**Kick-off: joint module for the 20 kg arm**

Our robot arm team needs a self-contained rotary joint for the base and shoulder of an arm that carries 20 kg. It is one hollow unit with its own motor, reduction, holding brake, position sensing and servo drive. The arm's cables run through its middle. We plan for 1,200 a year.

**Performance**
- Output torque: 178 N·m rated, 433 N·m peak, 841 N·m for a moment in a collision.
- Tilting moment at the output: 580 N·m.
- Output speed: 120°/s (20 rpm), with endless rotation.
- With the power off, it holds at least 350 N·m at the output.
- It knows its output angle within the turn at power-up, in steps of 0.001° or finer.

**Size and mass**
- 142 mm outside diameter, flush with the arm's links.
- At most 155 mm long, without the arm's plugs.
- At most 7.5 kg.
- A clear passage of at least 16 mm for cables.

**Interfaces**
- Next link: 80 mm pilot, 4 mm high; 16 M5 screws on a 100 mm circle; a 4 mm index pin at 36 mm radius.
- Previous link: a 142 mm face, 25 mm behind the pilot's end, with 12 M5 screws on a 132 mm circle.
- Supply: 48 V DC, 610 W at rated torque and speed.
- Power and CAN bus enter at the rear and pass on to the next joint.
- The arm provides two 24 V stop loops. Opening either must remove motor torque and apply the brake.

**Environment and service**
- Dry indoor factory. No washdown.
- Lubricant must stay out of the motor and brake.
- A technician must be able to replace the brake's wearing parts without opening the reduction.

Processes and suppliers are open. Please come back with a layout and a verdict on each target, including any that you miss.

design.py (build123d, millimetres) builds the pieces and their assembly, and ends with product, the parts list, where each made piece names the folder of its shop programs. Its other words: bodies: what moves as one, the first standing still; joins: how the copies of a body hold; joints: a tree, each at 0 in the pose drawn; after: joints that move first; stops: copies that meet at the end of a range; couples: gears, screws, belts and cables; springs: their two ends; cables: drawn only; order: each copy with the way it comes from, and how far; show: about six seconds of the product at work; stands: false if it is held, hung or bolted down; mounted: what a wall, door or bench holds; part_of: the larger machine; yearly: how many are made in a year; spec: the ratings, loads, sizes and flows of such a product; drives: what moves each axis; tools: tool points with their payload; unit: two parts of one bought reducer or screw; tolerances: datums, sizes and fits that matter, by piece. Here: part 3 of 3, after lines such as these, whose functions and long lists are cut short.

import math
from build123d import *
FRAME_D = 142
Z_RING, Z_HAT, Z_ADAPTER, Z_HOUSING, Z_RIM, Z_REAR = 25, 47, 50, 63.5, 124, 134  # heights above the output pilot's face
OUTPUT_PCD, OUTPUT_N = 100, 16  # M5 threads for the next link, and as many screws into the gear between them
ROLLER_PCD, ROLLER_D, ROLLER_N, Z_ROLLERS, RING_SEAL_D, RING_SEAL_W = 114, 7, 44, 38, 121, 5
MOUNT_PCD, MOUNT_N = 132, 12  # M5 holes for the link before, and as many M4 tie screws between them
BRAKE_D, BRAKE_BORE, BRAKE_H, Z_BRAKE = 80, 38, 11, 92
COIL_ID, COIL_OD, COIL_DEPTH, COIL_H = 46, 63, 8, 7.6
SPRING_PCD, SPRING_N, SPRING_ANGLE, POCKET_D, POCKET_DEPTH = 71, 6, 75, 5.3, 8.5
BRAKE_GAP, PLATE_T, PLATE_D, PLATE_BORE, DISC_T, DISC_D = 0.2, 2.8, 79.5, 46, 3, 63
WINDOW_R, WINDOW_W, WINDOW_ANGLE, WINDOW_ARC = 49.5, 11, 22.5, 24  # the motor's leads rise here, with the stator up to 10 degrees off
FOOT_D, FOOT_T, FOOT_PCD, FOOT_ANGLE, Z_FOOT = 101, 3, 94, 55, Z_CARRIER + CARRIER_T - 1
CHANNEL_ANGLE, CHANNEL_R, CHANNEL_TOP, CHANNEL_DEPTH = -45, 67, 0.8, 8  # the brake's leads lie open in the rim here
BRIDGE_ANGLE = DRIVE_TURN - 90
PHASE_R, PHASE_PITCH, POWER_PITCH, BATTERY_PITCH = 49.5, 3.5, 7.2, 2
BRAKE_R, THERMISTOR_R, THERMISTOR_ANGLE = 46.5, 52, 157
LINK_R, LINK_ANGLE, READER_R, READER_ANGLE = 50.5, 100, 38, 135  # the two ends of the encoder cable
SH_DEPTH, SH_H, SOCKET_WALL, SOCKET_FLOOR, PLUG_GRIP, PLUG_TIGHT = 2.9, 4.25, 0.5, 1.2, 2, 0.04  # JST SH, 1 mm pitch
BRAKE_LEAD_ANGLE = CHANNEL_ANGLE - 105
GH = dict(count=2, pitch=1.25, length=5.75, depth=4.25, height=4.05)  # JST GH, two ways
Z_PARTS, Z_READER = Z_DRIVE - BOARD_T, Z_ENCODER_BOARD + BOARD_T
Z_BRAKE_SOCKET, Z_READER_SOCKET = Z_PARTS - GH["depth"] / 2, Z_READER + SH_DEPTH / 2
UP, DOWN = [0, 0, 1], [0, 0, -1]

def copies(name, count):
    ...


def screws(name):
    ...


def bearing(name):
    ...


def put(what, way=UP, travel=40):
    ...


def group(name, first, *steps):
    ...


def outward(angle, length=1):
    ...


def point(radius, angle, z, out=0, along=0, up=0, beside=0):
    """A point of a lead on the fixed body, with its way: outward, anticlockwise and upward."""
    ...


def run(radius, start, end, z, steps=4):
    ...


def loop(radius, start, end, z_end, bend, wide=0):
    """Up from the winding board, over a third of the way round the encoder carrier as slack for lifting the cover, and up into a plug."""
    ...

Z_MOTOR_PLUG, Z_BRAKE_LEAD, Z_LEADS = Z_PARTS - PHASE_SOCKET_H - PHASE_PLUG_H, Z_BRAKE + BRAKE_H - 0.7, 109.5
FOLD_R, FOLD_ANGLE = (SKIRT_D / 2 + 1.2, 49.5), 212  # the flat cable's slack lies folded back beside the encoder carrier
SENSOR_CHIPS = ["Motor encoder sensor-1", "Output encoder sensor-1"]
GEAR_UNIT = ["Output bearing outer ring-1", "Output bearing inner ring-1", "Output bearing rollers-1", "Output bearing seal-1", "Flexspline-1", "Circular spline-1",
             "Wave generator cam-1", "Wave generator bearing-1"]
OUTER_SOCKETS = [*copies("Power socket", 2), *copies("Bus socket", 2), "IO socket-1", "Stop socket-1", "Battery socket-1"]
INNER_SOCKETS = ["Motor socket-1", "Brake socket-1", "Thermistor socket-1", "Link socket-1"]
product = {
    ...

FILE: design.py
    # Rails: 48 V, 13 A at rated load, through either power socket, and up to 30 A with what is passed on; the arm's supply has the main fuse and takes the braking energy. On the drive board
    #   12 V 0.3 A for the gate drivers, 5 V 0.25 A for the encoders, the CAN transceiver and the stop gate, and 3.3 V 0.12 A for the processor.
    # Motor: three-phase bridge Q1 to Q6, 12 A rms at rated torque and 28 A rms at peak, by three 1.5 mm2 leads and the motor plug. Two shunts read up to 72 A.
    # Brake coil: between a high-side switch behind fuse F1 and a low-side switch, by two leads in the rim's channel; 48 V and 0.6 A for 0.2 s to open it, then pulsed
    #   to 24 V. The high side lets go 1 ms after the processor stalls. With both open the coil empties into the 48 V rail in 9 ms. A sense line tries each switch.
    # Winding thermistor: an analogue input, by two leads. An outside battery keeps the processor's count of turns while the brake holds.
    # Both encoders: SPI and 5 V, by the flat cable of eight ways.
    # Stop: two 24 V loops on the stop socket. Loop A blocks the buffer of the gate and brake signals; loop B cuts the gate drivers' 12 V and the brake's high side.
    #   The processor reads both through resistors, and can override neither.
    # The leads let the cover stand 60 degrees open on the rim by the motor's leads, with the four inner sockets in sight.
    "cables": [
        *[{"d": 2.2, "finish": colour, "through": loop(PHASE_R + k * PHASE_PITCH, WINDOW_ANGLE + 1, BRIDGE_ANGLE, Z_MOTOR_PLUG, 7)}
          for k, colour in ((-1, "blue rubber"), (0, "red rubber"), (1, "yellow rubber"))],
        *[{"d": 0.9, "finish": "white rubber", "through": loop(THERMISTOR_R - 1 + k, WINDOW_ANGLE + 6, THERMISTOR_ANGLE, Z_PARTS - GH["height"] - PLUG_GRIP, 4, wide=4)} for k in (0, 1)],
        *[{"d": 1.2, "finish": "black rubber", "through": [
            point(COIL_OD / 2 - 0.1, BRAKE_LEAD_ANGLE, Z_BRAKE_LEAD, out=1, beside=s), point(BRAKE_D / 2, BRAKE_LEAD_ANGLE, Z_BRAKE_LEAD, out=1, beside=s),
            point(FOOT_D / 2 + 1, BRAKE_LEAD_ANGLE, Z_BRAKE_LEAD + 1.7, out=1, up=0.2, beside=s), *run(60 - s, BRAKE_LEAD_ANGLE + 12, CHANNEL_ANGLE - 10, Z_LEADS - 1),
            point(CHANNEL_R - 3, CHANNEL_ANGLE, 114, out=0.7, up=1, beside=s), point(CHANNEL_R + 0.3, CHANNEL_ANGLE, Z_RIM - 4.3, up=1, beside=s),
            point(CHANNEL_R - 3.7, CHANNEL_ANGLE, Z_RIM - 0.3, out=-1, beside=s), point(BRAKE_R + GH["height"] / 2 + PLUG_GRIP, CHANNEL_ANGLE, Z_BRAKE_SOCKET, out=-1, beside=s)]}
          for s in (-0.8, 0.8)],
        {"d": 0.9, "finish": "grey rubber", "through": [
            point(READER_R + SH_H / 2 + PLUG_GRIP, READER_ANGLE, Z_READER_SOCKET, out=1), point(FOLD_R[1] - 1, READER_ANGLE, 116, out=0.2, up=-1),
            *run(FOLD_R[1], READER_ANGLE + 8, FOLD_ANGLE, Z_LEADS + 1), *run(FOLD_R[0], FOLD_ANGLE, LINK_ANGLE + 14, Z_LEADS + 1), point(LINK_R, LINK_ANGLE, 116, up=1),
            point(LINK_R, LINK_ANGLE, Z_PARTS - SH_H - PLUG_GRIP, up=1)]},
    ],
    "order": [
        {"put": ["Adapter plate-1"]}, put(copies("Guide pin", 2)), put("Shaft seal-1", DOWN), put(bearing("Front")), put("Bearing retainer-1"), put(screws("Retainer screw")),
        group("shaft", "Motor shaft-1", put("Cam pin-1", DOWN)), put("@shaft", DOWN, 90), {"put": ["Rotor key-1"], "path": [outward(0, 6), [0, 0, 60]]},
        group("rotor", "Rotor hub-1", put("Motor rotor-1")), put("@rotor", UP, 70), put("Rotor nut-1", UP, 50),  # the shaft is held by its square
        put("Adapter O-ring-1", DOWN, 50), put(GEAR_UNIT, DOWN, 50), put(screws("Cam screw"), DOWN), put(bearing("Nose"), DOWN),
        group("flange", "Output flange-1", put("Nose seal-1", DOWN), put("Wave washer-1"), put("Flange O-ring-1")), put("@flange", DOWN), put(screws("Flange screw"), DOWN),
        # The fixture holds gear and adapter plate together by the threads for the link before, so the rotor stands in both its bearings as the stator comes down the guide pins.
        group("housing", "Housing-1", put(["Dowel-1", "Dowel-2"]), put(["Motor stator-1", "Motor windings-1", "Winding board-1", "Winding thermistor-1"], UP, 70)),
        put("@housing", UP, 70), put(screws("Tie screw"), DOWN, 70),
        group("magnet", "Brake body-1", put("Dowel-3", DOWN), put("Brake coil-1")),
        group("carrier", "Brake carrier-1", put("Dowel-4"), put("@magnet"), put(screws("Brake body screw"), DOWN)), put("@carrier", UP, 50), put(screws("Carrier screw")),
        put(copies("Brake spacer", 3)), put(copies("Brake spring", SPRING_N)), put("Brake armature-1"),
        group("disc", "Friction disc-1", put("Brake lining-1", DOWN), put("Brake lining-2")), put("@disc"), put("Brake plate-1"), put(screws("Brake plate screw")),
        put("Output tube-1", DOWN, 130), put(screws("Tube screw"), DOWN),
        group("encoder carrier", "Encoder carrier-1", put(["Dowel-5", "Dowel-6"])), put("@encoder carrier"), put(screws("Foot screw")),  # both shims are picked by a depth gauge from its top
        put("Motor shim-1"), group("motor encoder", "Motor encoder hub-1", put("Motor encoder ring-1")), put("@motor encoder"),  # each hub at 3 N m, with medium thread lock
        put("Output shim-1"), group("output encoder", "Output encoder hub-1", put("Output encoder ring-1")), put("@output encoder"),
        group("reader", "Encoder board-1", put(SENSOR_CHIPS, DOWN), put("Reader socket-1"), put("Encoder plug-2", outward(READER_ANGLE))),
        put("@reader"), put(screws("Encoder screw")),
        group("drive", "Drive board-1", put(INNER_SOCKETS + copies("Board nut", 4), DOWN), put(OUTER_SOCKETS + copies("Board standoff", 4)), put("Thermal pad-1")),
        # The plugs come on their leads, and go in while the cover stands open on its edge
        group("cover", "Rear cover-1", put(bearing("Tube"), DOWN), put("@drive", DOWN), put(screws("Face screw")), put(["Motor plug-1", "Thermistor plug-1", "Encoder plug-1"], DOWN),
              {"put": ["Brake plug-1"], "path": [outward(CHANNEL_ANGLE, 3.5), [0, 0, -40]]}),
        put("@cover"), put(screws("Rim screw")),
    ],
    "show": [{"move": {"brake": BRAKE_GAP}, "seconds": 0.3}, {"move": {"output": 270}, "seconds": 2.7}, {"move": {"output": 0}, "seconds": 2.7}, {"move": {"brake": 0}, "seconds": 0.3}],
    "spec": {"size": [FRAME_D, FRAME_D, None], "grams": 6731, "volts": 48, "watts": 610, "rpm": 2020,
             "mates": [["Output flange-1", f"PCD {OUTPUT_PCD}"], ["Output bearing outer ring-1", f"PCD {MOUNT_PCD}"]],
             "loads": [{"joint": "output", "newton_metres": 841},  # the gear's momentary torque
                       {"on": "Output flange-1", "newtons": 1160, "way": [1, 0, 0], "at": [0, 0, Z_ROLLERS - 500]}]},  # the bearing's tilting moment, 580 N m
}
